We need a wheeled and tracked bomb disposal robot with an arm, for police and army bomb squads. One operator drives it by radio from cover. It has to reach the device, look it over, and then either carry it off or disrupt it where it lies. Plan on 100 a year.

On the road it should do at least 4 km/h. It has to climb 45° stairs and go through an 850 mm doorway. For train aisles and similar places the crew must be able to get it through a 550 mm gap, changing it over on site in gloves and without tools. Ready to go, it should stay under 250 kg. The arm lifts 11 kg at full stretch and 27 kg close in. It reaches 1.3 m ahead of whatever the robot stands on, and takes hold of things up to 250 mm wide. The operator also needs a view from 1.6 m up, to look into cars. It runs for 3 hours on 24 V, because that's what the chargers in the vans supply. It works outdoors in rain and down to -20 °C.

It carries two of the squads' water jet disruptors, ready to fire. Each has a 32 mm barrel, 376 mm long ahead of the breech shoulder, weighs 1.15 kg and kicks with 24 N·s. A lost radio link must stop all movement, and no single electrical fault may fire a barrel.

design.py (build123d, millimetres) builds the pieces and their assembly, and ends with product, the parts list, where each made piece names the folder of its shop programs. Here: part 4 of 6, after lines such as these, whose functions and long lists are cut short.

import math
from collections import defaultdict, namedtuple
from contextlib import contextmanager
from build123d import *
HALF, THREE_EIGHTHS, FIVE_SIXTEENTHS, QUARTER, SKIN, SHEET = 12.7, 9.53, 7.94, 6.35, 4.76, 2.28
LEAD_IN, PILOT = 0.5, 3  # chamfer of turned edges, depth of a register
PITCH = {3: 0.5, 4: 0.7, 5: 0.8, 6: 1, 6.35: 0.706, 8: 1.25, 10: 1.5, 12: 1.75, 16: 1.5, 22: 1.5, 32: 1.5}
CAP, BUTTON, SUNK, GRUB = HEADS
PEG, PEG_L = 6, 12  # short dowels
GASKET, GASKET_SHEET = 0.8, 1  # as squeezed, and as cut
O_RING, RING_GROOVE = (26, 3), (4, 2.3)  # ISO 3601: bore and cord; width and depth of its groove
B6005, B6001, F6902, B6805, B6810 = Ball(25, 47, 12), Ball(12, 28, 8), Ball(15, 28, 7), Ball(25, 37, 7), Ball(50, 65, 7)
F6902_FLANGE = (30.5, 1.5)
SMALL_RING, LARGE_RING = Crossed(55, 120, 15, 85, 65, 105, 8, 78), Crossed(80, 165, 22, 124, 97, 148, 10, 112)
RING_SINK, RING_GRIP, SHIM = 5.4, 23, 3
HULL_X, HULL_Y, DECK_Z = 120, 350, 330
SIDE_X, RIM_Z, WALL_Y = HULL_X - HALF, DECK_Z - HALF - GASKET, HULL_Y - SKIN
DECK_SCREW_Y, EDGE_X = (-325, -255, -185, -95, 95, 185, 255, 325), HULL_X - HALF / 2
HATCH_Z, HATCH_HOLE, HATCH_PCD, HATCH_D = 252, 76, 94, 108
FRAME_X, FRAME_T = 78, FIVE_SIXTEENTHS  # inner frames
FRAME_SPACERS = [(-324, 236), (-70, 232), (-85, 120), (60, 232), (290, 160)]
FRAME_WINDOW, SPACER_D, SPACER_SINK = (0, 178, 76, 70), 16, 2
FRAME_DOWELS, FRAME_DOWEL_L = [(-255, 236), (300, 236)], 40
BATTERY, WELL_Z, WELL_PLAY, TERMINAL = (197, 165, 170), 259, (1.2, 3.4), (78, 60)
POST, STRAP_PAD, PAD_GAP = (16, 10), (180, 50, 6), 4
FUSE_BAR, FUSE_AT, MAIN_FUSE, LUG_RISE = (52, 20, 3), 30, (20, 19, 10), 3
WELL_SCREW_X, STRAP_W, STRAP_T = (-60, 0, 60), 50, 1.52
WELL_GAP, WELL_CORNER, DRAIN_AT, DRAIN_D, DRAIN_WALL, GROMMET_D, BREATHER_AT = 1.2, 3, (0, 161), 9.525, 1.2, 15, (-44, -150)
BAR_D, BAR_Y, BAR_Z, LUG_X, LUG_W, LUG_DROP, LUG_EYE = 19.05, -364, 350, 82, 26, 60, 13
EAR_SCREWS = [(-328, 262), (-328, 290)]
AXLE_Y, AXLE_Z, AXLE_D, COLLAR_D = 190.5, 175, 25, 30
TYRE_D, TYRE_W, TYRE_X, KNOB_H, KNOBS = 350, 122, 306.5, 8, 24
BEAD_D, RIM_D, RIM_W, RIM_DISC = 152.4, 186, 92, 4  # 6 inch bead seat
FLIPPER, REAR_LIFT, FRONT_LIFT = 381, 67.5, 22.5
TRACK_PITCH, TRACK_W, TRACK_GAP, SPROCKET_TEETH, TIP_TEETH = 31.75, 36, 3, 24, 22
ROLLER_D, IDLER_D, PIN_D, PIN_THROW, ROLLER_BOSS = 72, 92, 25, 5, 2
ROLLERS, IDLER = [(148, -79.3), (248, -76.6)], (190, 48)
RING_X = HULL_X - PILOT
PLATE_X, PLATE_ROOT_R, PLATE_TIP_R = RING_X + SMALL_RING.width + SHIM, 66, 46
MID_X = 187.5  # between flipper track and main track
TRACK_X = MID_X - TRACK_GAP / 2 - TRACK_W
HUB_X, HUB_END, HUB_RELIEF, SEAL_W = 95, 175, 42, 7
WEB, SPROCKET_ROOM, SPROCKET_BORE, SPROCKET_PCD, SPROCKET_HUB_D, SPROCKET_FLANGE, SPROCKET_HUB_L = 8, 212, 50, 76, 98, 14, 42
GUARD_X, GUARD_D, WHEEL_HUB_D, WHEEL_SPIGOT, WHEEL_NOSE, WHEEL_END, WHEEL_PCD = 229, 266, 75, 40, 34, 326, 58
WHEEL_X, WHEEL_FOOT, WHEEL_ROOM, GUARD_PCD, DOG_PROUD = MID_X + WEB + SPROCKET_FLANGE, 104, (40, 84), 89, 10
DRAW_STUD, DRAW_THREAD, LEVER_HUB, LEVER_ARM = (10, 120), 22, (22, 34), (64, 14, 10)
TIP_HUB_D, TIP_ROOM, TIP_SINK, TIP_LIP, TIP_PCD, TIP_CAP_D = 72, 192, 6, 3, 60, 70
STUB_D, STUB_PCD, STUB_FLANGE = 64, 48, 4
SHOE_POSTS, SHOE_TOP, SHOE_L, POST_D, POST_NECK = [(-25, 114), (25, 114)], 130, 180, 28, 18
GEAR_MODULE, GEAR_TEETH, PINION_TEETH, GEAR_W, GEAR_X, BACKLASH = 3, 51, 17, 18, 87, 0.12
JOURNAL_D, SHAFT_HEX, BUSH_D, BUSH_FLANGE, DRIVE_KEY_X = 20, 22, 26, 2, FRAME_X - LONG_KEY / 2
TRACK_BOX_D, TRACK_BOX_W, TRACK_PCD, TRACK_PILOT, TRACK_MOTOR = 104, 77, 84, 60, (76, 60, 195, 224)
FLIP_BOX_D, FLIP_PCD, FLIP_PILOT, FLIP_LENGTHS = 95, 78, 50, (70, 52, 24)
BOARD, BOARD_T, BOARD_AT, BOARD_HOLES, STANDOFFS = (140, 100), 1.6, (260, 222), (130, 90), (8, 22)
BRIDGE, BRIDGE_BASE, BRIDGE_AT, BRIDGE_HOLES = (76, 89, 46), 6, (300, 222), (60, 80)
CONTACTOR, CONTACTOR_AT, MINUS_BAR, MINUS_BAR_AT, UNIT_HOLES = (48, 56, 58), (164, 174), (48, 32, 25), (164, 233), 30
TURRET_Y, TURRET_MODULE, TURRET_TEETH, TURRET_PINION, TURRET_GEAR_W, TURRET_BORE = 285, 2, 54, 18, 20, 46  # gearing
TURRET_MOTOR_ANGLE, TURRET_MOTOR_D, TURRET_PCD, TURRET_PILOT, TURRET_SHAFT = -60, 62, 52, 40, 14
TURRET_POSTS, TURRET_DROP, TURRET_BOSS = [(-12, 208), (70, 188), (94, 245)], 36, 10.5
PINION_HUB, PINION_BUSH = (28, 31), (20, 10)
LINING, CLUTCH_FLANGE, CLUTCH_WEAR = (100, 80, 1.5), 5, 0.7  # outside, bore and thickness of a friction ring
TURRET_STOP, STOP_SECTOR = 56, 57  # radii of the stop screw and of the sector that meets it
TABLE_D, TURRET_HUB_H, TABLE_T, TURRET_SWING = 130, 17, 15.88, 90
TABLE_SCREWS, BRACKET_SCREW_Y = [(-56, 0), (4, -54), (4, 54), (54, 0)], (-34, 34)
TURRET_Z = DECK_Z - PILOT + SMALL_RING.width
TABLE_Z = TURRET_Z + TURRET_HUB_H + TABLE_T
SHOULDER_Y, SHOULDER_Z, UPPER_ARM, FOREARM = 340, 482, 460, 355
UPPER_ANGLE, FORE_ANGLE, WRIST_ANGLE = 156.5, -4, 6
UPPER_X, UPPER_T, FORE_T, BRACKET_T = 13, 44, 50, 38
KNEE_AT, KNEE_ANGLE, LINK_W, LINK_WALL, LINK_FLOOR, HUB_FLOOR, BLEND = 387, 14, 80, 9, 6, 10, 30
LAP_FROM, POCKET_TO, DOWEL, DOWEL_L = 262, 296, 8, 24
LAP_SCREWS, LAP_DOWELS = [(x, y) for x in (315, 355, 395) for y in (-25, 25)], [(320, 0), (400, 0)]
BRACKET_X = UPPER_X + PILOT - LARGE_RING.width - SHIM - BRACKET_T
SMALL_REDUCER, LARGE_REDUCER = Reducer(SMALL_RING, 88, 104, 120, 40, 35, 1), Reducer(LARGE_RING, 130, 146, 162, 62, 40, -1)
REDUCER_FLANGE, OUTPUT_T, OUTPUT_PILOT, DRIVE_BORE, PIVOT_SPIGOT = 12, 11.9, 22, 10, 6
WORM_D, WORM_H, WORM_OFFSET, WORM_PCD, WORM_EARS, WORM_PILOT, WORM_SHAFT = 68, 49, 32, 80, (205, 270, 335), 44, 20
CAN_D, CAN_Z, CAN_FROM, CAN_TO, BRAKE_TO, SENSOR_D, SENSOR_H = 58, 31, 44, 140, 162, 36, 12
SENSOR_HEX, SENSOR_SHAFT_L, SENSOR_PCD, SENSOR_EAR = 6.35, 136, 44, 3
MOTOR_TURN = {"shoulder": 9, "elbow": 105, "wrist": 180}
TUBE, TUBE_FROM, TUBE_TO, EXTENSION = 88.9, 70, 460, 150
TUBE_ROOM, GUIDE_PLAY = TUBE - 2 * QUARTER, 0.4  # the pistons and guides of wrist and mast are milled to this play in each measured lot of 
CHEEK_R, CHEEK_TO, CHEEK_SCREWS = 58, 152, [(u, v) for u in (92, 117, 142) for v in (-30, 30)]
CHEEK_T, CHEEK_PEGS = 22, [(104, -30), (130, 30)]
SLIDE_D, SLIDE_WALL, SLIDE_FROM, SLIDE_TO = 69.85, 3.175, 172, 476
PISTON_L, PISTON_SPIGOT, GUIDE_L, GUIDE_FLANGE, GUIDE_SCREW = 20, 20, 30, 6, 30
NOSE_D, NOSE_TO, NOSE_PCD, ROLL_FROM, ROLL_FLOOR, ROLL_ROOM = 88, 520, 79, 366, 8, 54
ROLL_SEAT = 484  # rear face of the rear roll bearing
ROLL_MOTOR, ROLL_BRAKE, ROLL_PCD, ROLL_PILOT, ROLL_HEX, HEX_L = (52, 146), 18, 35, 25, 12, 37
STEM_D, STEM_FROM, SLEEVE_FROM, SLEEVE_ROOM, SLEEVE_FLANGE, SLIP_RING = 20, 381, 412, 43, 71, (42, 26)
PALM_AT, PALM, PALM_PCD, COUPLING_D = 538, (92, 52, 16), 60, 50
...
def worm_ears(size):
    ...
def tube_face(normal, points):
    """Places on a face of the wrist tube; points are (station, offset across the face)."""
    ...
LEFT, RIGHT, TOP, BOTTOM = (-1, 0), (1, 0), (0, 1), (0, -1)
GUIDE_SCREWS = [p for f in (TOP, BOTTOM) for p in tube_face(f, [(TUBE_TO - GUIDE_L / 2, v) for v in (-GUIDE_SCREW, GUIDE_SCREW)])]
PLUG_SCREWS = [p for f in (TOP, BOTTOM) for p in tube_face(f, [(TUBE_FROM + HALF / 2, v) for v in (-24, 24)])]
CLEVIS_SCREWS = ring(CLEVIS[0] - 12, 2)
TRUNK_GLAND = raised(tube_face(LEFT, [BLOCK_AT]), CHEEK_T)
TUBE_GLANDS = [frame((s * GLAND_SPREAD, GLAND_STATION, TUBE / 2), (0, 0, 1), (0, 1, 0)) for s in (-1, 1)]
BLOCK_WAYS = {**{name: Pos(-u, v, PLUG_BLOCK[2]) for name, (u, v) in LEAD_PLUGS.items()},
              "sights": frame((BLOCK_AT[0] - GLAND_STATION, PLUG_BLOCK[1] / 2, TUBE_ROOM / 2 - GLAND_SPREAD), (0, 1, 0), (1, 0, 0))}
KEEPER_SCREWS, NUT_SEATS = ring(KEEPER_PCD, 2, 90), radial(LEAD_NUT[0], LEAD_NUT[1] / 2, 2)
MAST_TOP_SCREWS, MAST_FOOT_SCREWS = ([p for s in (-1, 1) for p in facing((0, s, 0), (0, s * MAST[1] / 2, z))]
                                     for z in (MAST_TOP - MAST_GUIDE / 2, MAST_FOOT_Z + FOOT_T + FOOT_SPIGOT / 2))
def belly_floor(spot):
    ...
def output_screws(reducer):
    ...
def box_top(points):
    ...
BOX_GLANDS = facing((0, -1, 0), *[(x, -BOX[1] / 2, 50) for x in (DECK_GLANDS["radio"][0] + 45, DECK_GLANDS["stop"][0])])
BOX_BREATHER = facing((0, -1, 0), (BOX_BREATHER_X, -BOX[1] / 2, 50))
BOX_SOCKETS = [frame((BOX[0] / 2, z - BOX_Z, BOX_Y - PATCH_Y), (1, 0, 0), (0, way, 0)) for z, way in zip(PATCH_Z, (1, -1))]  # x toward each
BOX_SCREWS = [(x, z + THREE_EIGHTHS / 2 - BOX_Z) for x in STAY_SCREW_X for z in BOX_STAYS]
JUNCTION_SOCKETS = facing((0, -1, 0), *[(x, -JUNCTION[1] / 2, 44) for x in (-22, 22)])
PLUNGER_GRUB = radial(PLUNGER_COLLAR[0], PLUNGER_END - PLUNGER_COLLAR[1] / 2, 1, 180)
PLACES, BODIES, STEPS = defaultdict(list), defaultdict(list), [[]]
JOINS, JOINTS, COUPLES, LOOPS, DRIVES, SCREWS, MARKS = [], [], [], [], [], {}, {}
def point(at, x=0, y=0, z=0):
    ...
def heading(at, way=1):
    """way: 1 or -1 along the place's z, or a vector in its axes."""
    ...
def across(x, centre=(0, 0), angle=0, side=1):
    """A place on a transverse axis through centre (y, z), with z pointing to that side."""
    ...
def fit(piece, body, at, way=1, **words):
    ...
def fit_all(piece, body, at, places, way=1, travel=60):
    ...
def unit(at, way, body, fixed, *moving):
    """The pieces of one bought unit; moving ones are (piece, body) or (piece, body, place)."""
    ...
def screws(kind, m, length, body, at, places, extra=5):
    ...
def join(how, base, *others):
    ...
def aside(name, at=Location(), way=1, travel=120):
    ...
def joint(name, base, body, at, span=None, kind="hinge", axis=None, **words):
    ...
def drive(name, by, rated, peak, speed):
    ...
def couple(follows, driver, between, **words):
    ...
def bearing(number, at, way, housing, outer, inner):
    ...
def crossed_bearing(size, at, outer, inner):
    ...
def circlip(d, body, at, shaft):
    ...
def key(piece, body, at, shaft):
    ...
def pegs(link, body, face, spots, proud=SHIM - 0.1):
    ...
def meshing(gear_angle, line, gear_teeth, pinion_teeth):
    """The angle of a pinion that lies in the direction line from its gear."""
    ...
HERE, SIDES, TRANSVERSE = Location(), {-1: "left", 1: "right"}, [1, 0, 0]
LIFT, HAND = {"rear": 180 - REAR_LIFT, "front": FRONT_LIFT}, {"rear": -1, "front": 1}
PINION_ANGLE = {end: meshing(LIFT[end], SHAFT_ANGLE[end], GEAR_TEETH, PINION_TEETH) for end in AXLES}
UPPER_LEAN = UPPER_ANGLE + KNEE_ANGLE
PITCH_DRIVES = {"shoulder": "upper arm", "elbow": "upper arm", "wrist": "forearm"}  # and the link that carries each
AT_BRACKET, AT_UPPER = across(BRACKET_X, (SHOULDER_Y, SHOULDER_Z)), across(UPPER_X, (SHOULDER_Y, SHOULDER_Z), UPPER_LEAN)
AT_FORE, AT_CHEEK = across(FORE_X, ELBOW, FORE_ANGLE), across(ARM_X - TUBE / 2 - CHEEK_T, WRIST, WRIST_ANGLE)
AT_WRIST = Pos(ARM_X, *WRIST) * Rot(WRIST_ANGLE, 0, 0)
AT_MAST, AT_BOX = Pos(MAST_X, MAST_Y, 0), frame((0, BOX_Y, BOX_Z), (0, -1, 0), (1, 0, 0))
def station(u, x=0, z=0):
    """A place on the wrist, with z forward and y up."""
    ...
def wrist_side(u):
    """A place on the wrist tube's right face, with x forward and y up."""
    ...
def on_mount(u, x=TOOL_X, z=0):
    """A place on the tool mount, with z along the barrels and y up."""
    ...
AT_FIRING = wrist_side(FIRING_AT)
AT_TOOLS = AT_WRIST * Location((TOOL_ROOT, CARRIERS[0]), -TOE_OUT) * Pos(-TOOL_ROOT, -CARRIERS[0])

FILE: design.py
AT_BLOCK = AT_WRIST * frame((TUBE_ROOM / 2, *BLOCK_AT), (-1, 0, 0), (0, -1, 0))
AT_PLUGS = {name: AT_BLOCK * way for name, way in BLOCK_WAYS.items()}


def fit_track_motor(s):
    at = across(FRAME_X, AXLES["rear"], 0, s)
    motor = unit(at, -1, "hull", ["Track gearbox", "Track motor", "Track brake"], ("Track output", f"{SIDES[s]} rear axle"))
    screws(SUNK, 6, 20, "hull", at, on(FRAME_T, ring(TRACK_PCD, 6, 30)))
    drive(f"{SIDES[s]} rear axle", motor, 75, 200, 450)


def fit_drive_frame():
    left = across(-FRAME_X)
    fit("Left frame", "hull", across(-FRAME_X - FRAME_T))
    fit_track_motor(-1)
    for end in AXLES:
        at, body = across(FRAME_X, SHAFTS[end], 0, -1), f"{end} cross shaft"
        motor = unit(at, -1, "hull", ["Flipper gearbox", "Flipper motor", "Flipper brake"], ("Flipper output", body, across(FRAME_X, SHAFTS[end], PINION_ANGLE[end], -1)))
        screws(SUNK, 6, 20, "hull", at, on(FRAME_T, ring(FLIP_PCD, 4)))
        drive(f"{end} flippers", motor, 500, 750, 10)
    z, posts = 0, corners(BOARD_HOLES, BOARD_AT)
    for name in ("Power board", "Power board", "Control board"):
        fit_all("Long standoff" if z else "Short standoff", "hull", left, on(z, posts))
        z += STANDOFFS[bool(z)]
        MARKS[fit(name, "hull", left * Pos(*BOARD_AT, z))] = left * Pos(*BOARD_AT, z + BOARD_T)
        z += BOARD_T
    screws(CAP, 3, 6, "hull", left, on(z, posts))
    with aside("right frame", left):
        fit("Right frame", "hull", across(FRAME_X))
        fit_track_motor(1)
        fit("Track bridge", "hull", across(FRAME_X, BRIDGE_AT) * FLIP)
        screws(CAP, 4, 12, "hull", across(FRAME_X, BRIDGE_AT), under(-BRIDGE_BASE, corners(BRIDGE_HOLES)))
        for name, spot in (("Contactor", CONTACTOR_AT), ("Minus bar", MINUS_BAR_AT)):
            fit(name, "hull", across(FRAME_X, spot) * FLIP)
            screws(SUNK, 4, 16, "hull", across(FRAME_X, spot), on(FRAME_T, UNIT_SCREWS))
    for end in AXLES:
        at, body = across(0, SHAFTS[end], PINION_ANGLE[end]), f"{end} cross shaft"
        joint(body, "hull", body, at)
        with aside(body, at, -1):
            shaft = fit("Cross shaft", body, at)
            key("Axle key", body, at * Pos(0, 0, -DRIVE_KEY_X), shaft)
        for s in SIDES:
            MARKS["pinion", end, s] = fit("Flipper pinion", body, across(GEAR_X, SHAFTS[end], PINION_ANGLE[end], s))


def fit_axle(end, s):
    flipper, body = f"{end} flippers", f"{SIDES[s]} {end} axle"
    level, lifted = (lambda x: across(x, AXLES[end], 0, s)), (lambda x: across(x, AXLES[end], LIFT[end], s))
    joint(body, "hull", body, level(MID_X), axis=[-1, 0, 0])
    crossed_bearing(SMALL_RING, level(RING_X), "hull", (flipper, lifted(RING_X)))
    with aside(body, level(0)):
        hub = fit("Flipper hub", flipper, lifted(HUB_X))
        with aside(body + " shaft", level(0), travel=HUB_END):  # pressed in by the outer ring
            shaft = MARKS["axle", end, s] = fit("Drive axle" if end == "rear" else "Idler axle", body, level(MID_X))
            join("press", shaft, bearing(6005, level(HUB_END - SEAL_W - B6005.width), -1, hub, flipper, body)[1])
        join("press", shaft, bearing(6005, level(HUB_X), -1, hub, flipper, body)[1])  # pressed on both rings at once
        circlip(AXLE_D, body, level(HUB_X) * FLIP, shaft)
        join("press", hub, fit("Axle seal", flipper, level(HUB_END - SEAL_W)))
        if end == "rear":
            key("Axle key", body, level(DRIVE_KEY_X), shaft)
    gear = fit("Flipper gear", flipper, lifted(GEAR_X), -1)
    join("glue", hub, gear)  # retaining compound
    screws(CAP, 5, 30, flipper, lifted(RING_X - RING_GRIP), under(0, ring(SMALL_RING.inner_pcd, SMALL_RING.screws)))
    if s > 0:
        couple(f"{end} cross shaft", flipper, [MARKS["pinion", end, s], gear], ratio=-HAND[end] * GEAR_TEETH / PINION_TEETH)


def fit_roller(piece, name, base, at, screw=55):
    joint(name, base, name, at, axis=[-1, 0, 0])
    with aside(name, at):
        wheel = MARKS[name] = fit(piece, name, at * Pos(0, 0, (PIN_L - ROLLER_BOSS - TRACK_W) / 2))
        bearing(6805, at * Pos(0, 0, SPACER_FROM - B6805.width), -1, wheel, name, base)
        fit("Roller spacer", base, at * Pos(0, 0, SPACER_FROM))
        bearing(6805, at * Pos(0, 0, PIN_L - SPACER_FROM), 1, wheel, name, base)
        fit("Roller pin", base, at)
        fit("Roller ring", base, at, -1)
    screws(CAP, 10, screw, base, at, on(PIN_L + 4, [(PIN_THROW, 0)]))


def fit_hull_side(s):
    """Two dowels lead the side onto its frame. The rear bearing's screws are tightened last, with the axle centred in its gearbox."""
    def out(x, points):
        return [across(x, p, 0, s) for p in points]
    with aside(f"{SIDES[s]} side", HERE, (s, 0, 0)):
        side = fit(f"{SIDES[s].title()} hull side", "hull", across(s * EDGE_X - HALF / 2))
        join("press", side, *fit_all("Shaft bush", "hull", HERE, out(SIDE_X, SHAFTS.values()), -1))
        join("press", side, *fit_all("Frame dowel", "hull", HERE, out(HULL_X - FRAME_DOWEL_L, FRAME_DOWELS)))
        join("glue", side, *fit_all("Frame spacer", "hull", HERE, out(FRAME_X + FRAME_T, FRAME_SPACERS), -1))  # retaining compound
        for end in AXLES:
            fit_axle(end, s)
    screws(BUTTON, 8, 40, "hull", HERE, out(HULL_X - SPACER_SINK, FRAME_SPACERS))
    for at in out(HULL_X, SHAFTS.values()):
        fit("Bush cover", "hull", at)
        screws(BUTTON, 4, 10, "hull", at, on(SHEET, BUSH_COVER_SCREWS))
    fit_all("Shoe post", "hull", HERE, out(HULL_X, SHOE_POSTS))
    fit("Track shoe", "hull", across(HULL_X + POST_L, (0, SHOE_Z), 90 - 90 * s, s))
    fit_all("Washer M10", "hull", HERE, out(HULL_X + POST_L + PIN_L - 2, SHOE_POSTS))
    screws(CAP, 10, 120, "hull", HERE, out(HULL_X + POST_L + PIN_L, SHOE_POSTS))


def fit_belly():
    """With the belly off, the boards, the track bridge and the motors' plugs lie open."""
    with aside("belly", HERE, -1):
        belly = fit("Belly", "hull", across(0))
        join("snap", belly, *fit_all("Grommet", "hull", across(0), belly_floor(DRAIN_AT)))
        fit_all("Breather", "hull", across(0), belly_floor(BREATHER_AT))
    screws(BUTTON, 5, 12, "hull", across(0), raised(belly_screws(EDGE_X) + belly_screws(-EDGE_X), SKIN))
    nose = frame((0, HULL_Y, HATCH_Z), (0, 1, 0), (1, 0, 0))
    fit("Hatch gasket", "hull", nose)
    fit("Hatch", "hull", nose * Pos(0, 0, GASKET))
    screws(BUTTON, 4, 8, "hull", nose, on(GASKET + SHEET, ring(HATCH_PCD, 6)))
    with aside("tow bar", HERE, (0, -1, 0)):
        bar = fit("Cross bar", "hull", across(0, (BAR_Y, BAR_Z)))
        lugs = [frame((s * LUG_X, BAR_Y + QUARTER / 2, BAR_Z - BAR_D / 2), (0, -1, 0), (1, 0, 0)) for s in SIDES]
        ears = [fit("Bar ear", "hull", across(s * (HULL_X + QUARTER / 2) - QUARTER / 2), s) for s in SIDES]
        join("weld", bar, *ears, *fit_all("Tow lug", "hull", HERE, lugs, (0, -1, 0)))  # MIG fillets, in a jig
    screws(BUTTON, 6, 20, "hull", HERE, [across(HULL_X + QUARTER, spot, 0, s) for s in SIDES for spot in EAR_SCREWS])


def fit_track(name, body, at, s):
    """With its idler off, the endless track hangs slack and is worked over the rims from the side."""
    with aside(f"{SIDES[s]} track of the {body}", HERE, (s, 0, 0)):
        band = fit(f"{name} cords", body, at)
        belt = fit(f"{name} track", body, at)
        join("overmould", band, belt)
    return belt


def fit_flipper(end, s):
    flipper, name = f"{end} flippers", f"{SIDES[s]} {end}"
    axle_body, tip = f"{name} axle", f"{name} tip wheel"
    flat = across(0, AXLES[end], LIFT[end], HAND[end])

    def at(x, spot=(0, 0), turn=0):
        return across(x, point(flat, *spot)[1:], LIFT[end] + HAND[end] * turn, s)
    lug = max((p.position for p in track_stations(FLIPPER_WHEELS, TRACK_PITCH, FIRST_LUG)), key=lambda p: p.X)
    at_tip = at(TRACK_X, (FLIPPER, 0), math.degrees(math.atan2(lug.Y, lug.X - FLIPPER)))
    joint(tip, flipper, tip, at_tip, axis=[-1, 0, 0])
    with aside(f"{name} flipper", at(0)):
        plate = fit("Flipper plate", flipper, Pos(s * (PLATE_X + HALF / 2), 0, 0) * flat * Pos(0, 0, -HALF / 2))
        pegs(plate, flipper, at(PLATE_X) * FLIP, ROOT_PEGS, SHIM - 0.4)
        stub = fit("Tip stub", flipper, at(PLATE_X, (FLIPPER, 0)), -1)
        screws(SUNK, 5, 16, flipper, at(PLATE_X, (FLIPPER, 0)), under(-STUB_FLANGE, ring(STUB_PCD, 6)))
        with aside(tip, at_tip):
            wheel = fit("Tip wheel", tip, at_tip)
            fit("Tip disc", tip, at_tip * Pos(0, 0, TIP_SINK - SHEET), -1)
            screws(BUTTON, 4, 10, tip, at_tip, under(TIP_SINK - SHEET, ring(TIP_PCD, 4, 45)))
            for k in (0, 1):
                join("press", stub, bearing(6005, at_tip * Pos(0, 0, TIP_SINK + TIP_LIP + k * B6005.width), 1, wheel, tip, flipper)[1])
        circlip(AXLE_D, flipper, at_tip * Pos(0, 0, TIP_SINK + TIP_LIP + 2 * B6005.width), stub)
        fit("Tip cap", tip, at_tip * Pos(0, 0, TRACK_W))
        screws(BUTTON, 4, 12, tip, at_tip, on(TRACK_W + 4, ring(TIP_PCD, 4)))
        for k, spot in enumerate(ROLLERS, 1):
            fit_roller("Track roller", f"{name} roller {k}", flipper, at(PLATE_X + HALF, spot))
    screws(CAP, 5, 22, flipper, at(PLATE_X + HALF), on(0, ring(SMALL_RING.inner_pcd, SMALL_RING.screws)))
    middle, shaft = across(MID_X, AXLES[end], 0, s), MARKS["axle", end, s]
    key("Axle key", axle_body, middle * Pos(0, 0, SPROCKET_HUB_L / 2 - WEB), shaft)
    with aside(f"{name} sprockets", middle):
        hub = fit("Sprocket hub", axle_body, middle * Pos(0, 0, -WEB))
        join("press", hub, *fit_all("Dowel", axle_body, middle, on(WHEEL_X - MID_X + DOG_PROUD - DOWEL_L, WHEEL_DOGS[::2])))
        MARKS["sprocket", end, s] = fit("Sprocket", axle_body, middle * FLIP * Pos(0, 0, TRACK_X - MID_X))
        inner = fit("Sprocket", axle_body, middle * Pos(0, 0, TRACK_X - MID_X), -1)
        screws(CAP, 8, 30, axle_body, middle, under(-WEB, ring(SPROCKET_PCD, 6)))
    circlip(AXLE_D, axle_body, middle * Pos(0, 0, SPROCKET_HUB_L - WEB), shaft)
    belt = fit_track("Flipper", flipper, Pos(s * (TRACK_X + TRACK_W / 2), 0, 0) * flat, s)
    fit_roller("Tension idler", f"{name} idler", flipper, at(PLATE_X + HALF, IDLER))
    couple(tip, axle_body, [wheel, inner], belt=belt)
    for follower in (f"{name} roller 1", f"{name} roller 2"):
        couple(follower, axle_body, [MARKS[follower], inner], belt=belt)
    couple(f"{name} idler", axle_body, [MARKS[f"{name} idler"], inner], belt=belt, crossed=True)


def fit_running_gear():
    for end, lift in (("rear", REAR_LIFT), ("front", FRONT_LIFT)):
        joint(f"{end} flippers", "hull", f"{end} flippers", across(0, AXLES[end], 0, HAND[end]), (-60 - lift, 90 - lift))
    for s, side in SIDES.items():
        for end in AXLES:
            fit_flipper(end, s)
        belt = fit_track("Main", "hull", across(s * (MID_X + (TRACK_GAP + TRACK_W) / 2), (0, AXLE_Z)), s)
        fit("Track post", "hull", across(HULL_X, IDLER_POST, 0, s))
        fit_roller("Tension idler", f"{side} main idler", "hull", across(HULL_X + POST_L, (-PIN_THROW, IDLER_POST[1]), 0, s), 120)
        couple(f"{side} front axle", f"{side} rear axle", [MARKS["sprocket", "front", s], MARKS["sprocket", "rear", s]], belt=belt)
        couple(f"{side} main idler", f"{side} rear axle", [MARKS[f"{side} main idler"], MARKS["sprocket", "rear", s]], belt=belt, crossed=True)


def fit_wheel(end, s):
    """The red lever draws the wheel against the sprocket hub with 7 kN."""
    body, at = f"{SIDES[s]} {end} axle", across(WHEEL_X, AXLES[end], 0, s)
    guard, middle, nose = (at * Pos(0, 0, x - WHEEL_X) for x in (GUARD_X, TYRE_X, WHEEL_END))
    with aside(f"{SIDES[s]} {end} wheel", at):
        fit("Wheel hub", body, at)
        fit("Guard disc", body, guard)
        screws(BUTTON, 6, 16, body, guard, on(QUARTER, GUARD_SCREWS))
        MARKS["tyre", body] = unit(middle, 1, body, ["Tyre", "Rim", "Valve"])[0]
        screws(CAP, 8, 20, body, middle, on(RIM_DISC, ring(WHEEL_PCD, 4, 45)))
    fit("Washer M10", body, nose)
    fit_all("Wheel lever", body, nose, on(2), travel=DRAW_STUD[1] + 50)


def fit_clutch(axis):
    """Six spring packs press the rings with 6.1 kN: the gear slips at 190 N m, so that neither a shot nor a knock overloads the gearbox."""
    plate = axis * Pos(0, 0, -CLUTCH_DROP - QUARTER)
    with aside("clutch hub", HERE, -1):
        pegs(fit("Clutch hub", "turret", axis), "turret", axis * Pos(0, 0, CLUTCH_WEAR - CLUTCH_DROP) * FLIP, [(x, -y) for x, y in CLUTCH_PEGS], PEG_L / 2)
    screws(CAP, 5, 30, "turret", axis, under(-RING_GRIP, ring(SMALL_RING.inner_pcd, SMALL_RING.screws)))
    fit("Friction ring", "turret", axis * Pos(0, 0, -GEAR_DROP), -1)
    gear = fit("Turret gear", "turret", axis * Pos(0, 0, -GEAR_DROP - TURRET_GEAR_W), -1)
    fit("Friction ring", "turret", axis * Pos(0, 0, -CLUTCH_DROP), -1)
    MARKS["turret stop"] = [fit("Clutch plate", "turret", plate, -1)]
    fit_all("Disc spring pack", "turret", plate, under(0, CLUTCH_SCREWS))
    screws(BUTTON, 6, 20, "turret", plate, under(-SPRING_PACK, CLUTCH_SCREWS))
    return gear


def fit_turret(deck):
    """A bush in the deck carries the end of the pinion's shaft, and sets the centres of the gears."""
    axis, under_deck = Pos(0, TURRET_Y, DECK_Z - PILOT), DECK_Z - HALF
    joint("turret", "hull", "turret", axis, (-TURRET_SWING, TURRET_SWING))
    crossed_bearing(SMALL_RING, axis, "hull", ("turret", axis))
    gear = fit_clutch(axis)
    join("glue", deck, fit("Pinion bush", "hull", Pos(*TURRET_MOTOR, under_deck), -1))  # retaining compound
    fit_all("Turret spacer", "hull", HERE, under(under_deck, TURRET_POSTS))
    plate = Pos(0, 0, under_deck - TURRET_DROP - QUARTER)
    at = MARKS["turret motor"] = plate * Pos(*TURRET_MOTOR)
    turning = at * Rot(0, 0, meshing(0, TURRET_MOTOR_ANGLE, TURRET_TEETH, TURRET_PINION))
    top = turning * Pos(0, 0, PINION_TOP)
    with aside("turret drive", HERE, -1):
        motor = unit(at, -1, "hull", ["Turret gearbox", "Turret motor", "Turret brake"], ("Turret shaft", "turret pinion", turning))
        key("Turret key", "turret pinion", top * Pos(0, 0, -PINION_HUB[1] / 2), motor[-1])
        fit("Turret motor plate", "hull", plate)
        screws(SUNK, 5, 16, "hull", at, on(QUARTER, ring(TURRET_PCD, 4)))
        MARKS["turret stop"] += screws(CAP, 6, 8, "hull", plate, on(QUARTER, [(0, TURRET_Y - TURRET_STOP)]))  # after a slip, the angle is zeroed against it
        small = fit("Turret pinion", "turret pinion", top * FLIP, -1)
        circlip(TURRET_SHAFT, "turret pinion", top, motor[-1])
    screws(CAP, 8, 50, "hull", plate, under(0, TURRET_POSTS))
    joint("turret pinion", "hull", "turret pinion", at)
    couple("turret pinion", "turret", [small, gear], ratio=-TURRET_TEETH / TURRET_PINION)
    drive("turret", motor, 150, 190, 12)
    fit("Turret hub", "turret", Pos(0, TURRET_Y, TURRET_Z))
    screws(CAP, 5, 16, "turret", Pos(0, TURRET_Y, TURRET_Z), on(9, ring(SMALL_RING.inner_pcd, SMALL_RING.screws)))


def fit_mast():
    def level(z):
        return AT_MAST * Pos(0, 0, z)
    foot = MARKS["mast motor"] = level(MAST_FOOT_Z) * Rot(0, 0, 180)
    thrust = foot * Pos(0, 0, FOOT_T + FOOT_SPIGOT)
    with aside("mast weldment"):
        tube = fit("Mast tube", "hull", level(MAST_FOOT_Z + FOOT_T))
        join("weld", tube, fit("Mast flange", "hull", level(DECK_Z)), *[fit("Box stay", "hull", level(z)) for z in BOX_STAYS])  # TIG fillets
    screws(CAP, 6, 20, "hull", level(DECK_Z), on(THREE_EIGHTHS, MAST_SCREWS), 110)
    fit("Aerial brace", "hull", level(BRACE_Z))
    fit("Brace knob", "hull", level(BRACE_Z) * radial(MAST[0], HALF / 2, 1)[0])
    with aside("mast pole"):
        pole = fit("Mast pole", "mast", level(MAST_PISTON_Z + MAST_PISTON))
        join("weld", pole, fit("Head plate", "mast", level(POLE_TOP) * Rot(0, 0, 90)))  # TIG fillet
        with aside("mast guide", HERE, -1):
            crown = level(MAST_TOP + MAST_GUIDE)
            fit("Mast guide", "hull", crown * FLIP)
            fit("Mast wiper", "hull", crown)
            fit("Wiper plate", "hull", crown * Pos(0, 0, 0.85 * WIPER_T))
            screws(BUTTON, 4, 12, "hull", crown, on(0.85 * WIPER_T + SHEET, corners(WIPER_HOLES)))
        with aside("mast piston", HERE, -1):
            fit("Mast piston", "mast", level(MAST_PISTON_Z))
            lead_nut = fit("Lead nut", "mast", level(MAST_PISTON_Z), -1)
            screws(GRUB, 4, 12, "mast", level(MAST_PISTON_Z), raised(NUT_SEATS, 12 - NUT_SEAT[1]))
        screws(SUNK, 4, 8, "mast", level(MAST_PISTON_Z + MAST_PISTON), radial(POLE, POLE_SPIGOT / 2, 2, 90))
    screws(BUTTON, 5, 16, "hull", AT_MAST, MAST_TOP_SCREWS)
    with aside("mast foot", HERE, -1, LEAD_SCREW[1] + 30):  # its motor runs the screw up into the nut
        rings = bearing(6001, thrust * FLIP, -1, fit("Mast foot", "hull", foot), "hull", "mast screw")
        screws(BUTTON, 5, 12, "hull", thrust, on(0, KEEPER_SCREWS))
        screw = fit("Lead screw", "mast screw", thrust)
        join("press", screw, rings[1])
        circlip(B6001.bore, "mast screw", thrust * FLIP * Pos(0, 0, B6001.width), screw)
        motor = unit(foot, -1, "hull", ["Mast gearmotor"], ("Mast motor shaft", "mast screw"))
        screws(CAP, 4, 12, "hull", foot, on(FOOT_T, HEAD_MOTOR_HOLES))
    screws(BUTTON, 5, 12, "hull", AT_MAST, MAST_FOOT_SCREWS)
    joint("mast", "hull", "mast", level(MAST_TOP), (0, MAST_STROKE), "slide")
    joint("mast screw", "hull", "mast screw", thrust)
    couple("mast screw", "mast", [screw, lead_nut], ratio=-360 / 6, unit=True)
    drive("mast", motor, 200, 350, 25)


def fit_master_switch(at):
    with aside("master switch", at, -1):
        switch = unit(at, -1, "hull", ["Master switch"], ("Master spindle", "master knob"))
        fit("O-ring", "hull", at * Pos(0, 0, -HALF - RING_GROOVE[1] / 2))
    screws(BUTTON, 4, 20, "hull", at, on(0, corners(MASTER_HOLES)))
    fit("Master knob", "master knob", at)
    screws(GRUB, 4, 10, "master knob", at, radial(MASTER_SHAFT[0] + 18, MASTER_GRUB, 1))
    joint("master switch", "hull", "master knob", at, (0, 90), holds_by=switch)

def fit_deck():
    top = Pos(0, 0, DECK_Z)
    fit("Deck gasket", "hull", Pos(0, 0, RIM_Z))
    with aside("deck"):
        deck = fit("Deck", "hull", top * Pos(0, 0, -HALF))
        fit_turret(deck)
        at = top * Pos(*JUNCTION_AT)
        with aside("junction box"):
            fit("Junction box", "hull", at)
            fit("Converter", "hull", at * Pos(0, 0, JUNCTION[2]))
            screws(CAP, 4, 12, "hull", at, under(JUNCTION[2] - JUNCTION_WALL, CONVERTER_SCREWS))
            wall = at * frame((0, JUNCTION[1] / 2 - JUNCTION_WALL, 28), (0, -1, 0), (1, 0, 0))
            fit("Terminal block", "hull", wall, (0, -1, 0))
            screws(CAP, 4, 12, "hull", wall, under(-JUNCTION_WALL, TERMINAL_SCREWS))
            fit_all("Panel socket", "hull", at, JUNCTION_SOCKETS)
        screws(CAP, 4, 20, "hull", at, under(-HALF, JUNCTION_SCREWS))
        fit_mast()
        join("glue", deck, fit("Well seal", "hull", top * Pos(0, 0, -HALF)))
        with aside("battery well", HERE, -1):
            floor = Pos(0, 0, WELL_Z - SHEET)
            join("weld", fit("Battery well", "hull", floor), fit("Drain tube", "hull", floor * Pos(*DRAIN_AT) * FLIP))  # TIG fillet
        screws(BUTTON, 4, 12, "hull", top, raised(well_screws(-HALF / 2), SHEET))
        fit_all("Cable gland", "hull", top, on(0, DECK_GLANDS.values()))
        fit_master_switch(top * Pos(*MASTER_AT))
        unit(top * Pos(*FUSE_BOX_AT), 1, "hull", ["Fuse box", "Fuse lid"])
        screws(BUTTON, 4, 16, "hull", top, on(4, corners(FUSE_BOX_HOLES, FUSE_BOX_AT)))
        for name, spot in FRONT_FITTINGS.items():
            fit(name, "hull", top * Pos(*spot) * Rot(0, 0, 90))
        fit_all("Panel nut", "hull", top, under(-HALF, FRONT_FITTINGS.values()))
    screws(BUTTON, 6, 25, "hull", top, on(0, DECK_SCREWS))


def fit_main_fuse(at):
    stud = at * Pos(FUSE_AT, 0)
    bar = unit(at, 1, "hull", ["Fuse bar"], ("Stud insulator", "hull", stud), ("Fuse stud", "hull", stud))[0]
    screws(BUTTON, 6, 12, "hull", at, on(FUSE_BAR[2]))
    fit("Terminal fuse", "hull", stud * Pos(0, 0, FUSE_BAR[2]))
    fit("Nut M8", "hull", stud * Pos(0, 0, FUSE_BAR[2] + MAIN_FUSE[2]) * Rot(0, 0, 30))
    join("press", bar, fit("Fuse boot", "hull", at))


def fit_batteries():
    deck, lids = Pos(0, 0, DECK_Z), Pos(0, 0, WELL_Z + BATTERY[2])
    for turn in (0, 180):
        battery = fit("Battery", "hull", Rot(0, 0, turn) * Pos(0, BATTERY[1] / 2, WELL_Z))
        for s in SIDES:
            post = lids * Rot(0, 0, turn) * Pos(s * TERMINAL[0], BATTERY[1] / 2 + TERMINAL[1])
            if (turn, s) == (0, 1):
                fit_main_fuse(post * Pos(0, 0, POST[1]) * Rot(0, 0, -90))
            else:
                screws(BUTTON, 6, 10, "hull", post, on(POST[1]))
                join("press", battery, fit("Terminal boot", "hull", post * Rot(0, 0, 90 if (turn, s) == (180, -1) else -90)))
    with aside("battery strap"):
        join("glue", fit("Battery strap", "hull", deck * Rot(90, 0, 0)), fit("Strap pad", "hull", lids * Pos(0, 0, PAD_GAP - STRAP_PAD[2]), -1))
    screws(BUTTON, 6, 25, "hull", deck, on(STRAP_T, STRAP_SCREWS))


def fit_pitch_drive(name, size, link, thick, at, output, ratio, rating):
    """at: the joint's axis on the link's left face. output: the next link's body and its angle to this one."""
    (other, angle), rotor = output, f"{name} worm wheel"
    left, right = at * Pos(0, 0, PILOT), at * Pos(0, 0, thick) * Rot(0, 0, MOTOR_TURN[name])
    swung, title = left * Rot(0, 0, angle), name.title()
    crossed_bearing(size.ring, left * FLIP, link, (other, swung * FLIP))
    _, generator, plate = unit(right, 1, link, [f"{title} reducer"], (f"{title} wave generator", rotor), (f"{title} output", other, swung))
    screws(CAP, 6, 16, link, right, on(REDUCER_FLANGE - 6.5, ring(size.pcd, 8, 22.5)))
    face = MARKS[name] = right * Pos(0, 0, REDUCER_FLANGE)
    worm = face * Pos(0, size.hand * WORM_OFFSET, CAN_Z) * Rot(0, 90, 0)
    motor = unit(face, 1, link, [f"{SIDES[size.hand].title()} worm gearbox"], ("Joint motor", link, worm), ("Joint brake", link, worm), ("Worm shaft", rotor))
    screws(CAP, 5, 16, link, face, on(7, worm_ears(size)))
    joint(rotor, link, rotor, face)
    couple(rotor, name, [generator, plate], ratio=ratio, unit=True)
    drive(name, motor, *rating)


def fit_gear_case(name, base, body, at, span):
    """A pan or tilt drive; at is the open face of its case."""
    face = at * Pos(0, 0, CASE[2])
    turning = face * Rot(0, 0, span[2])
    joint(name, base, body, face, span[:2])
    case = fit("Gear case", base, at)
    flanges = raised([face, face * Pos(0, 0, -CASE_SEAT) * FLIP], F6902_FLANGE[1])  # one on each side of the wall
    with aside(name + " spindle", face):  # a slotted press plate under its flange bears on the outer ring
        spindle = fit("Head spindle", body, turning)
        join("press", spindle, bearing("F6902", flanges[0] * FLIP, 1, case, base, body)[1])
    join("press", spindle, bearing("F6902", flanges[1] * FLIP, -1, case, base, body)[1])  # pressed on both rings at once
    circlip(F6902.bore, body, flanges[1], spindle)
    motor = unit(at * Pos(0, 0, CASE_ROOM), -1, base, ["Head gearmotor"], ("Head motor shaft", body, turning * Pos(0, 0, CASE_ROOM - CASE[2])))
    screws(CAP, 4, 16, base, face, on(-7, HEAD_MOTOR_HOLES))
    screws(GRUB, 4, 10, body, turning, radial(HEAD_SHAFT[0] + 18, 6.5, 1))
    fit("Cable gland", base, at * CASE_GLANDS[0])
    fit("Twin gland" if name == "mast tilt" else "Cable gland", base, at * CASE_GLANDS[1])
    if name == "mast tilt":  # screwed in while the case is still bare
        MARKS["speaker"] = face * Pos(-SPEAKER_DROP, 0) * Rot(0, 0, -90)
        fit("Speaker", base, MARKS["speaker"])
    drive(name, motor, 3, 6, 30)
    MARKS[name] = at
    return turning * Pos(0, 0, SPINDLE_OUT)


def fit_camera_head(name, base, foot, dip):
    fit(f"{name.capitalize()} bracket", base, foot * Rot(90, 0, 0), (0, 1, 0))
    screws(CAP, 4, 10, base, foot, on(SKIN, ring(SPINDLE_PCD, 4, 45)))
    back = foot * frame((TILTS[name][0], 0, TILTS[name][1]), (1, 0, 0), (0, 0, 1))
    with aside(name + " head", foot):
        at = MARKS[name, "camera"] = fit_gear_case(name, base, name, back, (dip - 120, dip + 60, -90 - dip))
        case = fit("Camera case", name, at)
        screws(CAP, 4, 12, name, at, on(CAMERA_WALL, ring(SPINDLE_PCD, 4, 45)))
        join("glue", case, fit("Camera window", name, at * facing((1, 0, 0), (CAMERA[0] / 2 - WINDOW_SINK, *LENS_AT))[0]))
        fit("Zoom camera", name, at)
        screws(BUTTON, 4, 10, name, at, BLOCK_SCREWS)
        fit("Camera lamp", name, at * LAMP_SEAT)
        fit("Cable gland", name, at * CAMERA_GLAND)
        fit("Camera gasket", name, at * Pos(0, 0, CAMERA[2]))
        fit("Camera cover", name, at * Pos(0, 0, CAMERA[2] + GASKET))
        screws(BUTTON, 3, 8, name, at, on(CAMERA[2] + GASKET + SHEET, CAMERA_SCREWS))
    screws(BUTTON, 4, 12, base, back, under(-SKIN, CASE_SCREWS))


def fit_slide():
    with aside("slide", station(0)):
        at = station(SLIDE_TO)
        housing = fit("Roll housing", "slide", at)
        motor = unit(station(ROLL_FROM), -1, "slide", ["Roll gearbox", "Roll motor", "Roll brake"], ("Roll shaft", "gripper"))
        screws(CAP, 4, 16, "slide", station(ROLL_FROM), on(ROLL_FLOOR, ring(ROLL_PCD, 4, 45)))
        with aside("roll sleeve", at):
            sleeve = fit("Roll sleeve", "gripper", station(PALM_AT))
            fit("Roll cap", "slide", station(NOSE_TO), -1)
            front = bearing(6810, station(NOSE_TO - B6810.width), -1, housing, "slide", "gripper")[1]
            fit("Roll spacer", "gripper", station(ROLL_SEAT + B6810.width), -1)
            fit("Outer spacer", "slide", station(ROLL_SEAT + B6810.width), -1)
            rear = bearing(6810, station(ROLL_SEAT), -1, housing, "slide", "gripper")[1]
            circlip(B6810.bore, "gripper", station(ROLL_SEAT) * FLIP, sleeve)
            rotor = unit(station(SLEEVE_FROM - SLIP_RING[1]), -1, "slide", ["Slip ring stator"], ("Slip ring rotor", "gripper"))[1]
            join("press", sleeve, front, rear)
            join("glue", sleeve, rotor)  # retaining compound
        screws(CAP, 4, 16, "slide", station(NOSE_TO), on(QUARTER, ring(NOSE_PCD, 6)))
        screws(GRUB, 4, 10, "slide", station(STEM_FROM), radial(SLIP_RING[0] + 20, 12, 1, 270))
        fit("Slide tube", "slide", station(SLIDE_FROM), -1)
        screws(SUNK, 4, 8, "slide", at, radial(SLIDE_D - 0.8, -15, 4, 45))
        fit("Slide guide", "wrist", station(TUBE_TO + GUIDE_FLANGE) * FLIP)
        fit("Slide piston", "slide", station(SLIDE_FROM - PISTON_L), -1)
        screws(SUNK, 4, 12, "slide", station(SLIDE_FROM), radial(SLIDE_D - 0.8, PISTON_SPIGOT / 2, 4, 45))
    screws(BUTTON, 4, 16, "wrist", AT_WRIST, GUIDE_SCREWS)
    joint("extension", "wrist", "slide", station(TUBE_TO), (0, EXTENSION), "slide")
    joint("wrist roll", "slide", "gripper", station(NOSE_TO))
    drive("wrist roll", motor, 25, 40, 48)


def fit_gripper():
    at, flat, pin = station(PALM_AT), AT_WRIST * Pos(0, PALM_AT, 0), SHUT_PIN
    pad = Location((PAD[2], FINGER_AT[1] + FINGER_L), TOE_IN) * frame((0, -2 - PAD[0] / 2, 0), (-1, 0, 0), (0, 1, 0))
    with aside("gripper", at):
        fit("Palm", "gripper", at)
        motor = unit(station(PALM_AT - PILOT), -1, "gripper", ["Grip gearbox", "Grip motor"], ("Grip spindle", "grip spindle"))
        screws(CAP, 4, 20, "gripper", at, on(PALM[2] - 5, ring(GRIP_PCD, 4, 45)))
    screws(CAP, 5, 16, "gripper", at, on(PALM[2] - 8, PALM_SCREWS))
    crosshead = fit("Crosshead", "crosshead", AT_WRIST * Pos(0, pin[1], 0), (0, 1, 0))
    joint("grip", "gripper", "crosshead", station(pin[1]), (0, GRIP_STROKE), "slide")
    joint("grip spindle", "gripper", "grip spindle", at)
    couple("grip spindle", "grip", [motor[-1], crosshead], ratio=-360 / PITCH[GRIP_SCREW])
    drive("grip", motor, 6400, 7200, 1.46)  # about 520 N on a 50 mm object; 300 mm in 24 s
    for s, side in SIDES.items():
        half, finger = AT_WRIST * Rot(0, 90 - 90 * s, 0), f"{side} finger"
        links = [(f"{side} {kind}", f"{kind.title()} link", half * Location(pivot, 90 + GRIP_SHUT), pins)
                 for kind, pivot, pins in zip(("crank", "follower"), GRIP_PIVOTS, ([(LINK, 0), CRANK_PIN], [(LINK, 0)]))]
        with aside(f"{side} jaw", half, (1, 0, 0)):
            for body, piece, place, pins in links:
                joint(body, "gripper", body, place)
                low = fit(piece, body, place * Pos(0, 0, -LINK_GAP / 2 - QUARTER))
                MARKS[body] = [fit("Link post", body, place), *fit_all("Link pin", body, place, on(-25, pins))]
                join("press", low, *MARKS[body])
            jaw = fit("Finger", finger, half * Pos(*FINGER_AT, -FINGER_H / 2))
            join("glue", jaw, fit("Finger pad", finger, half * pad))
            for body, piece, place, _ in links:
                join("press", fit(piece, body, place * Pos(0, 0, LINK_GAP / 2)), *MARKS[body])
        joint(finger, f"{side} crank", finger, half * Pos(*FINGER_AT))
        LOOPS.append({"between": ["crosshead", f"{side} crank"], "type": "slot", "at": point(half, *pin), "axis": heading(half), "along": TRANSVERSE})
        LOOPS.append({"between": [finger, f"{side} follower"], "at": point(links[1][2], LINK), "axis": heading(half)})
    for turn in (180, 0):
        cheek = flat * Rot(0, turn, 0) * Pos(0, 0, PALM[1] / 2)
        fit("Palm plate", "gripper", cheek)
        screws(CAP, 6, 20, "gripper", cheek, on(FIVE_SIXTEENTHS, [(x, PALM[2] / 2) for x in PALM_PLATE_X]))
        if turn:
            MARKS["grip stop"] = [crosshead, fit_all("Link post", "gripper", AT_WRIST, on(0, GRIP_STOPS))[0]]


def fit_tools():
    start, end, _ = TOOL_FOOT
    foot = wrist_side((start + end) / 2)
    plates = [AT_TOOLS * Pos(0, u + HALF, 0) * Rot(90, 0, 0) for u in CARRIERS]
    with aside("tool mount", foot):
        base = fit("Tool foot", "wrist", foot)
        carriers = [fit(name, "wrist", at, (1, 0, 0)) for name, at in zip(("Rear carrier", "Front carrier"), plates)]
        web = fit("Carrier web", "wrist", AT_TOOLS * Pos(0, 0, WEB_Z))
        join("weld", base, web, *carriers)  # TIG fillets
        join("weld", web, *carriers)
    heads = raised(tube_face(RIGHT, TOOL_FOOT_SCREWS), THREE_EIGHTHS)
    fit_all("Wave washer", "wrist", AT_WRIST, heads)  # they keep the screws' tips off the piston
    screws(CAP, 6, 16, "wrist", AT_WRIST, raised(heads, 0.5))
    for name, z in zip(BARRELS, TOOL_Z):  # a shot of 24 N s, 220 J, drives the barrel 107 mm back; its buffer passes on 2.3 kN at most
        at, body = on_mount(BUFFER_FROM, z=z), f"{name} barrel"
        with aside(body, at, travel=BARREL_L):
            buffer = unit(at, 1, "wrist", ["Recoil buffer"], ("Buffer plunger", body))
            tube = fit("Disruptor", body, at, -1, travel=BARREL_L + 5)
            circlip(TOOL_D, body, at * Pos(0, 0, PLUNGER_END), tube)
            screws(GRUB, 4, 6, body, at, PLUNGER_GRUB)
        circlip(BUFFER[0], "wrist", on_mount(CARRIERS[0], z=z) * FLIP, buffer[0])
        fit("Disruptor cap", body, at * Pos(0, 0, -BREECH[1]), -1)
        joint(f"{name} recoil", "wrist", body, at, (-RECOIL, 0), "slide", holds_by=buffer)
    for name, (x, z, d) in SIGHTS.items():
        fit(name, "wrist", on_mount(CARRIERS[0], x, z), -1)
        screws(GRUB, 6, 10, "wrist", plates[0], facing((1, 0, 0), (x + d / 2 + 10, z, HALF / 2)))


def fit_firing_box():
    top, high = STANDOFFS[0] + BOARD_T, FIRING_BOX[2]
    fit_all("Short standoff", "wrist", AT_FIRING, on(0, FIRING_POSTS))
    fit("Firing board", "wrist", AT_FIRING * Pos(*FIRING_BOARD_AT, STANDOFFS[0]))
    screws(CAP, 3, 6, "wrist", AT_FIRING, on(top, FIRING_POSTS))
    with aside("firing box", AT_FIRING):
        fit("Firing box", "wrist", AT_FIRING)
        fit_all("Arming switch", "wrist", AT_FIRING, on(high, [FIRING_WAYS["key"]]))
        fit_all("Firing socket", "wrist", AT_FIRING, on(high, [FIRING_WAYS["lower"], FIRING_WAYS["upper"]]))
    screws(CAP, 4, 45, "wrist", AT_FIRING, on(high, FIRING_SCREWS))


def fit_wrist_plugs(terminals):
    """Each lead is drawn in through its gland, takes its plug below the window, and is plugged there. Then the tube is shut."""
    hatch = AT_WRIST * frame((0, WRIST_HATCH_AT, -TUBE / 2), (0, 0, -1), (0, 1, 0))
    down, *face_plugs, top_plug = heading(hatch, 90), *AT_PLUGS.values()
    plugs = [fit("Lead plug", "wrist", top_plug, path=[heading(top_plug, PLUG_NOSE + 1), heading(AT_BLOCK, GLAND_SPREAD), down])]
    rows = [("Lead plug", at) for at in face_plugs]
    rows.insert(2, ("Block plug", AT_BLOCK * Pos(0, 0, PLUG_BLOCK[2])))
    join("snap", terminals, *plugs, *[fit(name, "wrist", at, path=[heading(at, 16), down]) for name, at in rows])
    fit("Tube plug", "wrist", station(TUBE_FROM), -1)
    screws(BUTTON, 4, 16, "wrist", AT_WRIST, PLUG_SCREWS)
    fit("Wrist gasket", "wrist", hatch)
    fit("Wrist hatch", "wrist", hatch * Pos(0, 0, GASKET))
    screws(BUTTON, 4, 8, "wrist", hatch, on(GASKET + SHEET, WRIST_HATCH_SCREWS))


def fit_wrist():
    joint("wrist", "forearm", "wrist", AT_CHEEK, (-100, 80))
    fit_pivot_plate("Small", "wrist", "wrist", AT_CHEEK * Pos(0, 0, CHEEK_T + SHIM), -1)
    bolt_output("wrist", SMALL_REDUCER)
    with aside("wrist", AT_CHEEK, -1):
        fit("Wrist tube", "wrist", AT_WRIST)
        fit_slide()
        terminals = fit("Plug block", "wrist", AT_BLOCK, (1, 0, 0))
        screws(BUTTON, 4, 12, "wrist", AT_BLOCK, under(-QUARTER, ring(BLOCK_PCD, 2)))
        with aside("wrist cheek", AT_CHEEK, -1):
            cheek, face = fit("Wrist cheek", "wrist", AT_CHEEK), AT_CHEEK * Pos(0, 0, CHEEK_T)
            pegs(cheek, "wrist", face, pivot_pegs(SMALL_RING))
            pegs(cheek, "wrist", face, CHEEK_PEGS, PEG_L / 2)
        screws(CAP, 6, 30, "wrist", AT_CHEEK, under(0, CHEEK_SCREWS))
        fit_all("Cable gland", "wrist", AT_WRIST, TRUNK_GLAND)
        fit_all("Twin gland", "wrist", AT_WRIST, TUBE_GLANDS)
        fit("Arming lamp", "wrist", AT_WRIST * Pos(0, BEACON_AT, TUBE / 2))
        fit_firing_box()
        fit_wrist_plugs(terminals)
    screws(CAP, 5, 35, "wrist", AT_CHEEK, under(0, ring(SMALL_RING.inner_pcd, SMALL_RING.screws)))
    top, eye = AT_WRIST * Pos(0, RAM_FROM, TUBE / 2), station(RAM_FROM, 0, RAM_Z)
    fit_camera_head("arm tilt", "wrist", AT_WRIST * Pos(0, ARM_CAMERA_AT, TUBE / 2), ARM_CAMERA_DIP)
    with aside("extension ram", AT_CHEEK):
        clevis = fit("Ram clevis", "wrist", top)
        ram = unit(eye, (0, 1, 0), "wrist", ["Ram tube", "Ram motor"], ("Ram rod", "slide"))
        join("press", clevis, fit("Ram pin", "wrist", eye * Rot(0, 90, 0) * Pos(0, 0, -10)))
    screws(CAP, 5, 12, "wrist", top, on(6, CLEVIS_SCREWS))
    screws(CAP, 8, 20, "slide", station(NOSE_TO, 0, RAM_Z), on(QUARTER))
    drive("extension", ram, 400, 600, 20)
    fit("Wrist panel", "wrist", wrist_side(WRIST_PANEL_AT))
    screws(BUTTON, 4, 8, "wrist", wrist_side(WRIST_PANEL_AT), on(SHEET, PANEL_SCREWS))
    fit_gripper()
    fit_tools()


def fit_pivot_plate(size, name, body, at, way):
    """The sensor shaft is bonded in at a gauge, so that its tip enters the sensor."""
    MARKS[name, "output"] = body, at
    link_t = FORE_T if PITCH_DRIVES[name] == "forearm" else UPPER_T
    tip = (LARGE_RING if size == "Large" else SMALL_RING).width - PILOT + link_t + REDUCER_FLANGE + WORM_H + SENSOR_H - 2
    with aside(f"{name} pivot", at, way):
        join("glue", fit(f"{size} pivot plate", body, at), fit("Sensor shaft", body, at * Pos(0, 0, tip - SENSOR_SHAFT_L)))  # retaining compound


def bolt_output(name, size):
    """At 25 kN a screw the faces grip to 600 N m on elbow and wrist, and to 1160 N m on the shoulder."""
    body, plate = MARKS[name, "output"]
    screws(CAP, 8, size.bolt, body, plate, under(-SHIM - PIVOT_SPIGOT, output_screws(size)))


def fit_sensor(name, link):
    (other, plate), at = MARKS[name, "output"], MARKS[name] * Pos(0, 0, WORM_H)
    unit(at, 1, link, ["Joint sensor"], ("Sensor rotor", other, Pos(at.position - plate.position) * plate))
    screws(CAP, 3, 8, link, at, on(SENSOR_EAR, SENSOR_SCREWS))


def fit_trunk_sockets(body, face, spots, wall):
    """face: the left face of a link or cover."""
    MARKS[body, "sockets"] = [face * place for place in under(0, spots)]
    fit_all("Trunk socket", body, face, under(0, spots))
    fit_all("Trunk nut", body, face, on(wall, spots))


def fit_link_cover(piece, body, at, sockets, pattern):
    outside = at * Pos(0, 0, -SHEET)
    with aside(piece.lower(), at, -1):
        fit(piece, body, outside)
        fit_trunk_sockets(body, outside, sockets, SHEET)
    screws(BUTTON, 4, 10, body, outside, under(0, pattern))


def fit_arm():
    table, lid = Pos(0, TURRET_Y, TABLE_Z - TABLE_T), AT_UPPER * Pos(0, 0, UPPER_T)
    with aside("shoulder bracket"):
        fit("Turret table", "turret", table)
        fit("O-ring", "turret", table * Pos(BRACKET_X + BRACKET_T / 2, RISER_Y, TABLE_T - RING_GROOVE[1] / 2))
        pegs(fit("Shoulder bracket", "turret", AT_BRACKET, (0, 1, 0)), "turret", AT_BRACKET * Pos(0, 0, BRACKET_T), pivot_pegs(LARGE_RING))
        screws(CAP, 10, 25, "turret", AT_BRACKET, raised(BRACKET_FEET, TABLE_T - 10.3))
    screws(CAP, 8, 30, "turret", table, on(TABLE_T, TABLE_SCREWS))
    joint("shoulder", "turret", "upper arm", AT_UPPER, (-208, 2))
    fit_pivot_plate("Large", "shoulder", "turret", AT_BRACKET * Pos(0, 0, BRACKET_T + SHIM), 1)
    with aside("upper arm", AT_UPPER):
        fit("Upper arm", "upper arm", AT_UPPER)
        fit_trunk_sockets("upper arm", AT_UPPER, UPPER_SOCKETS, LINK_FLOOR)
        with aside("upper arm cover", lid):
            fit("Upper arm cover", "upper arm", lid)
            fit_all("Cable gland", "upper arm", lid, on(SHEET, [UPPER_GLAND]))
            fit_all("Panel nut", "upper arm", lid, under(0, [UPPER_GLAND]))
        screws(BUTTON, 4, 10, "upper arm", lid, on(SHEET, UPPER_SCREWS))
        fit_pitch_drive("shoulder", LARGE_REDUCER, "upper arm", UPPER_T, AT_UPPER, ("turret", -UPPER_LEAN), 120, (525, 800, 10))
        with aside("elbow yoke", lid):
            join("press", fit("Elbow yoke", "upper arm", lid), *fit_all("Dowel", "upper arm", lid, under(DOWEL_L / 2, LAP_DOWELS)))
            fit_all("Cable gland", "upper arm", lid, on(UPPER_T, [YOKE_GLAND]))
            fit_pitch_drive("elbow", SMALL_REDUCER, "upper arm", UPPER_T, lid * Pos(*ELBOW_AT), ("forearm", FORE_ANGLE - UPPER_LEAN), -120, (281, 459, 10))
        screws(CAP, 8, 60, "upper arm", AT_UPPER, under(0, LAP_SCREWS))
    bolt_output("shoulder", LARGE_REDUCER)
    screws(CAP, 5, 25, "turret", AT_BRACKET, under(BRACKET_T - HUB_FLOOR, ring(LARGE_RING.inner_pcd, LARGE_RING.screws)))
    fit_link_cover("Bracket cover", "turret", AT_BRACKET, BRACKET_SOCKETS, BRACKET_SCREWS)
    joint("elbow", "upper arm", "forearm", AT_FORE, (-2, 208))
    fit_pivot_plate("Small", "elbow", "forearm", AT_FORE * Pos(0, 0, FORE_T + SHIM), -1)
    bolt_output("elbow", SMALL_REDUCER)
    with aside("forearm", AT_FORE, -1):
        pegs(fit("Forearm", "forearm", AT_FORE), "forearm", AT_FORE * Pos(0, 0, FORE_T), pivot_pegs(SMALL_RING))
        fit("Cable gland", "forearm", AT_FORE * FORE_GLAND)
        fit_pitch_drive("wrist", SMALL_REDUCER, "forearm", FORE_T, AT_FORE * Pos(FOREARM, 0), ("wrist", WRIST_ANGLE - FORE_ANGLE), -100, (281, 433, 12))
    screws(CAP, 5, 25, "forearm", AT_FORE, under(FORE_T - HUB_FLOOR, ring(SMALL_RING.inner_pcd, SMALL_RING.screws)))
    fit_link_cover("Forearm cover", "forearm", AT_FORE, FORE_SOCKETS, FORE_SCREWS)
    fit_wrist()
    for name, link in PITCH_DRIVES.items():
        fit_sensor(name, link)
    for body, at in (("turret", AT_BRACKET), ("forearm", AT_FORE)):
        MARKS[body, "spiral"] = at * Pos(0, 0, -SHEET) * Rot(0, 0, SPIRAL_START[body]) * FLIP
        fit_all("Angled trunk plug", body, MARKS[body, "spiral"], [Location((SPIRAL_ROOT, 0), 90)])
    fit_all("Trunk plug", "upper arm", HERE, MARKS["upper arm", "sockets"])
    fit_all("Trunk plug", "forearm", HERE, MARKS["forearm", "sockets"][1:])

def fit_radio_box():
    top, lid = Pos(0, 0, BOX_Z + BOX[1] / 2), AT_BOX * Pos(0, 0, BOX[2] + QUARTER + 0.8 * BOX_GASKET)
    socket = top * Pos(*AERIAL_AT)
    with aside("radio box", AT_BOX):
        join("weld", fit("Radio box", "hull", AT_BOX), fit("Box rim", "hull", AT_BOX * Pos(0, 0, BOX[2])))  # TIG seam, dressed
        fit("Aerial gland", "hull", socket)
        fit_all("Panel nut", "hull", socket, under(-SHEET))
        fit("Aerial socket", "hull", socket)
        screws(CAP, 4, 16, "hull", socket, on(6, ring(SOCKET_PCD, 4, 45)))
        fit_all("Nut M4", "hull", socket, under(-SHEET, ring(SOCKET_PCD, 4, 45)))
        fit_all("Whip aerial", "hull", top, on(0, WHIPS))
        fit_all("Cable gland", "hull", AT_BOX, BOX_GLANDS)
        fit_all("Breather", "hull", AT_BOX, BOX_BREATHER)
        fit_all("Panel nut", "hull", AT_BOX, [p * FLIP for p in raised(box_top(WHIPS) + BOX_GLANDS, -SHEET)])
        fit("Panel nut", "hull", AT_BOX * BOX_BREATHER[0] * Pos(0, 0, -SHEET) * FLIP, path=[[0, 0, 60], [60, 0, 0], [0, -120, 0]])
        fit_all("Patch jack", "hull", AT_BOX, BOX_SOCKETS)
        fit_all("Jack nut", "hull", AT_BOX, [p * FLIP for p in raised(BOX_SOCKETS, -SHEET)])
        fit("Video transmitter", "hull", AT_BOX * Pos(0, 0, SHEET))
        screws(BUTTON, 4, 10, "hull", AT_BOX, under(0, TRANSMITTER_SCREWS))
    screws(BUTTON, 5, 12, "hull", AT_BOX, on(SHEET, BOX_SCREWS))
    unit(top * Pos(*STOP_AT), 1, "hull", ["Stop body", "Stop head"])
    fit("Stop nut", "hull", top * Pos(*STOP_AT, -SHEET - STOP_NUT[2]), path=[[0, 0, -20], [0, -120, 0]])
    fit("Stop contacts", "hull", top * Pos(*STOP_AT), path=[[0, 0, -20], [0, -120, 0]])
    fit("Box gasket", "hull", AT_BOX * Pos(0, 0, BOX[2] + QUARTER))
    with aside("box cover", lid):
        fit("Box cover", "hull", lid)
        fit("Radio", "hull", lid * Pos(0, 21) * FLIP)
        screws(BUTTON, 4, 10, "hull", lid, on(SHEET, RADIO_SCREWS))
        fit("Blanking plate", "hull", lid * Pos(*BLANK_AT, SHEET))
        screws(BUTTON, 3, 8, "hull", lid, on(2 * SHEET, ring(BLANK_PCD, 2, 0, BLANK_AT)))
        fit_all("Nut M3", "hull", lid, under(0, ring(BLANK_PCD, 2, 0, BLANK_AT)))
    screws(BUTTON, 4, 10, "hull", lid, on(SHEET, COVER_SCREWS))
    fit_all("Patch plug", "hull", AT_BOX, BOX_SOCKETS, travel=10)
    collar = fit("Rain collar", "hull", socket * Pos(0, 0, SOCKET_H), path=[[0, 0, 20], [0, -120, 0]])
    tube = fit("Aerial tube", "hull", socket * Pos(0, 0, SOCKET_H / 2))
    join("press", tube, collar)
    join("glue", tube, fit("Aerial ferrule", "hull", Pos(*AERIAL_AT, FERRULE_Z)))
    fit("Pole aerial", "hull", Pos(*AERIAL_AT, AERIAL_TOP))
    fit("Aerial knob", "hull", socket * radial(AERIAL_TUBE, SOCKET_KNOB, 1, 270)[0])
    fit("Aerial knob", "hull", Pos(*AERIAL_AT) * radial(AERIAL_D, AERIAL_TOP - 12, 1, 180)[0])


def fit_mast_head():
    plate = AT_MAST * Pos(0, 0, POLE_TOP + QUARTER) * Rot(0, 0, 90)
    with aside("pan drive"):
        foot = fit_gear_case("pan", "mast", "pan", plate, (-180, 180, -90))
    screws(CAP, 4, 16, "mast", plate, under(-QUARTER, CASE_SCREWS))
    fit_camera_head("mast tilt", "pan", foot, 0)


def fit_robot():
    # Belly, bush covers, junction and firing boxes, mast flange, gear cases, link covers, wrist panel, both faces of the turret hub, the shoulder
    # bracket's foot and the pivot plates' flanges are bedded in flange sealant, which is not drawn
    fit_drive_frame()
    for s in SIDES:
        fit_hull_side(s)
    fit_deck()
    fit_belly()
    fit_running_gear()
    fit_batteries()
    fit_arm()
    fit_radio_box()
    fit_mast_head()
    for s in SIDES:
        for end in AXLES:
            fit_wheel(end, s)


def copies(piece, shape):
    return [place * shape for place in PLACES[piece]]


# What each piece is
ALUMINIUM, ALLOY, FOLDING = "aluminium 6061-T6", "aluminium 7075-T6", "aluminium 5052-H32"
PALE, HULL_GREY, BOX_GREY, ANODISED, BLACK = "#c9cbc8 paint", "#a3a39c paint", "#5d6466 paint", "aluminium", "black plastic"
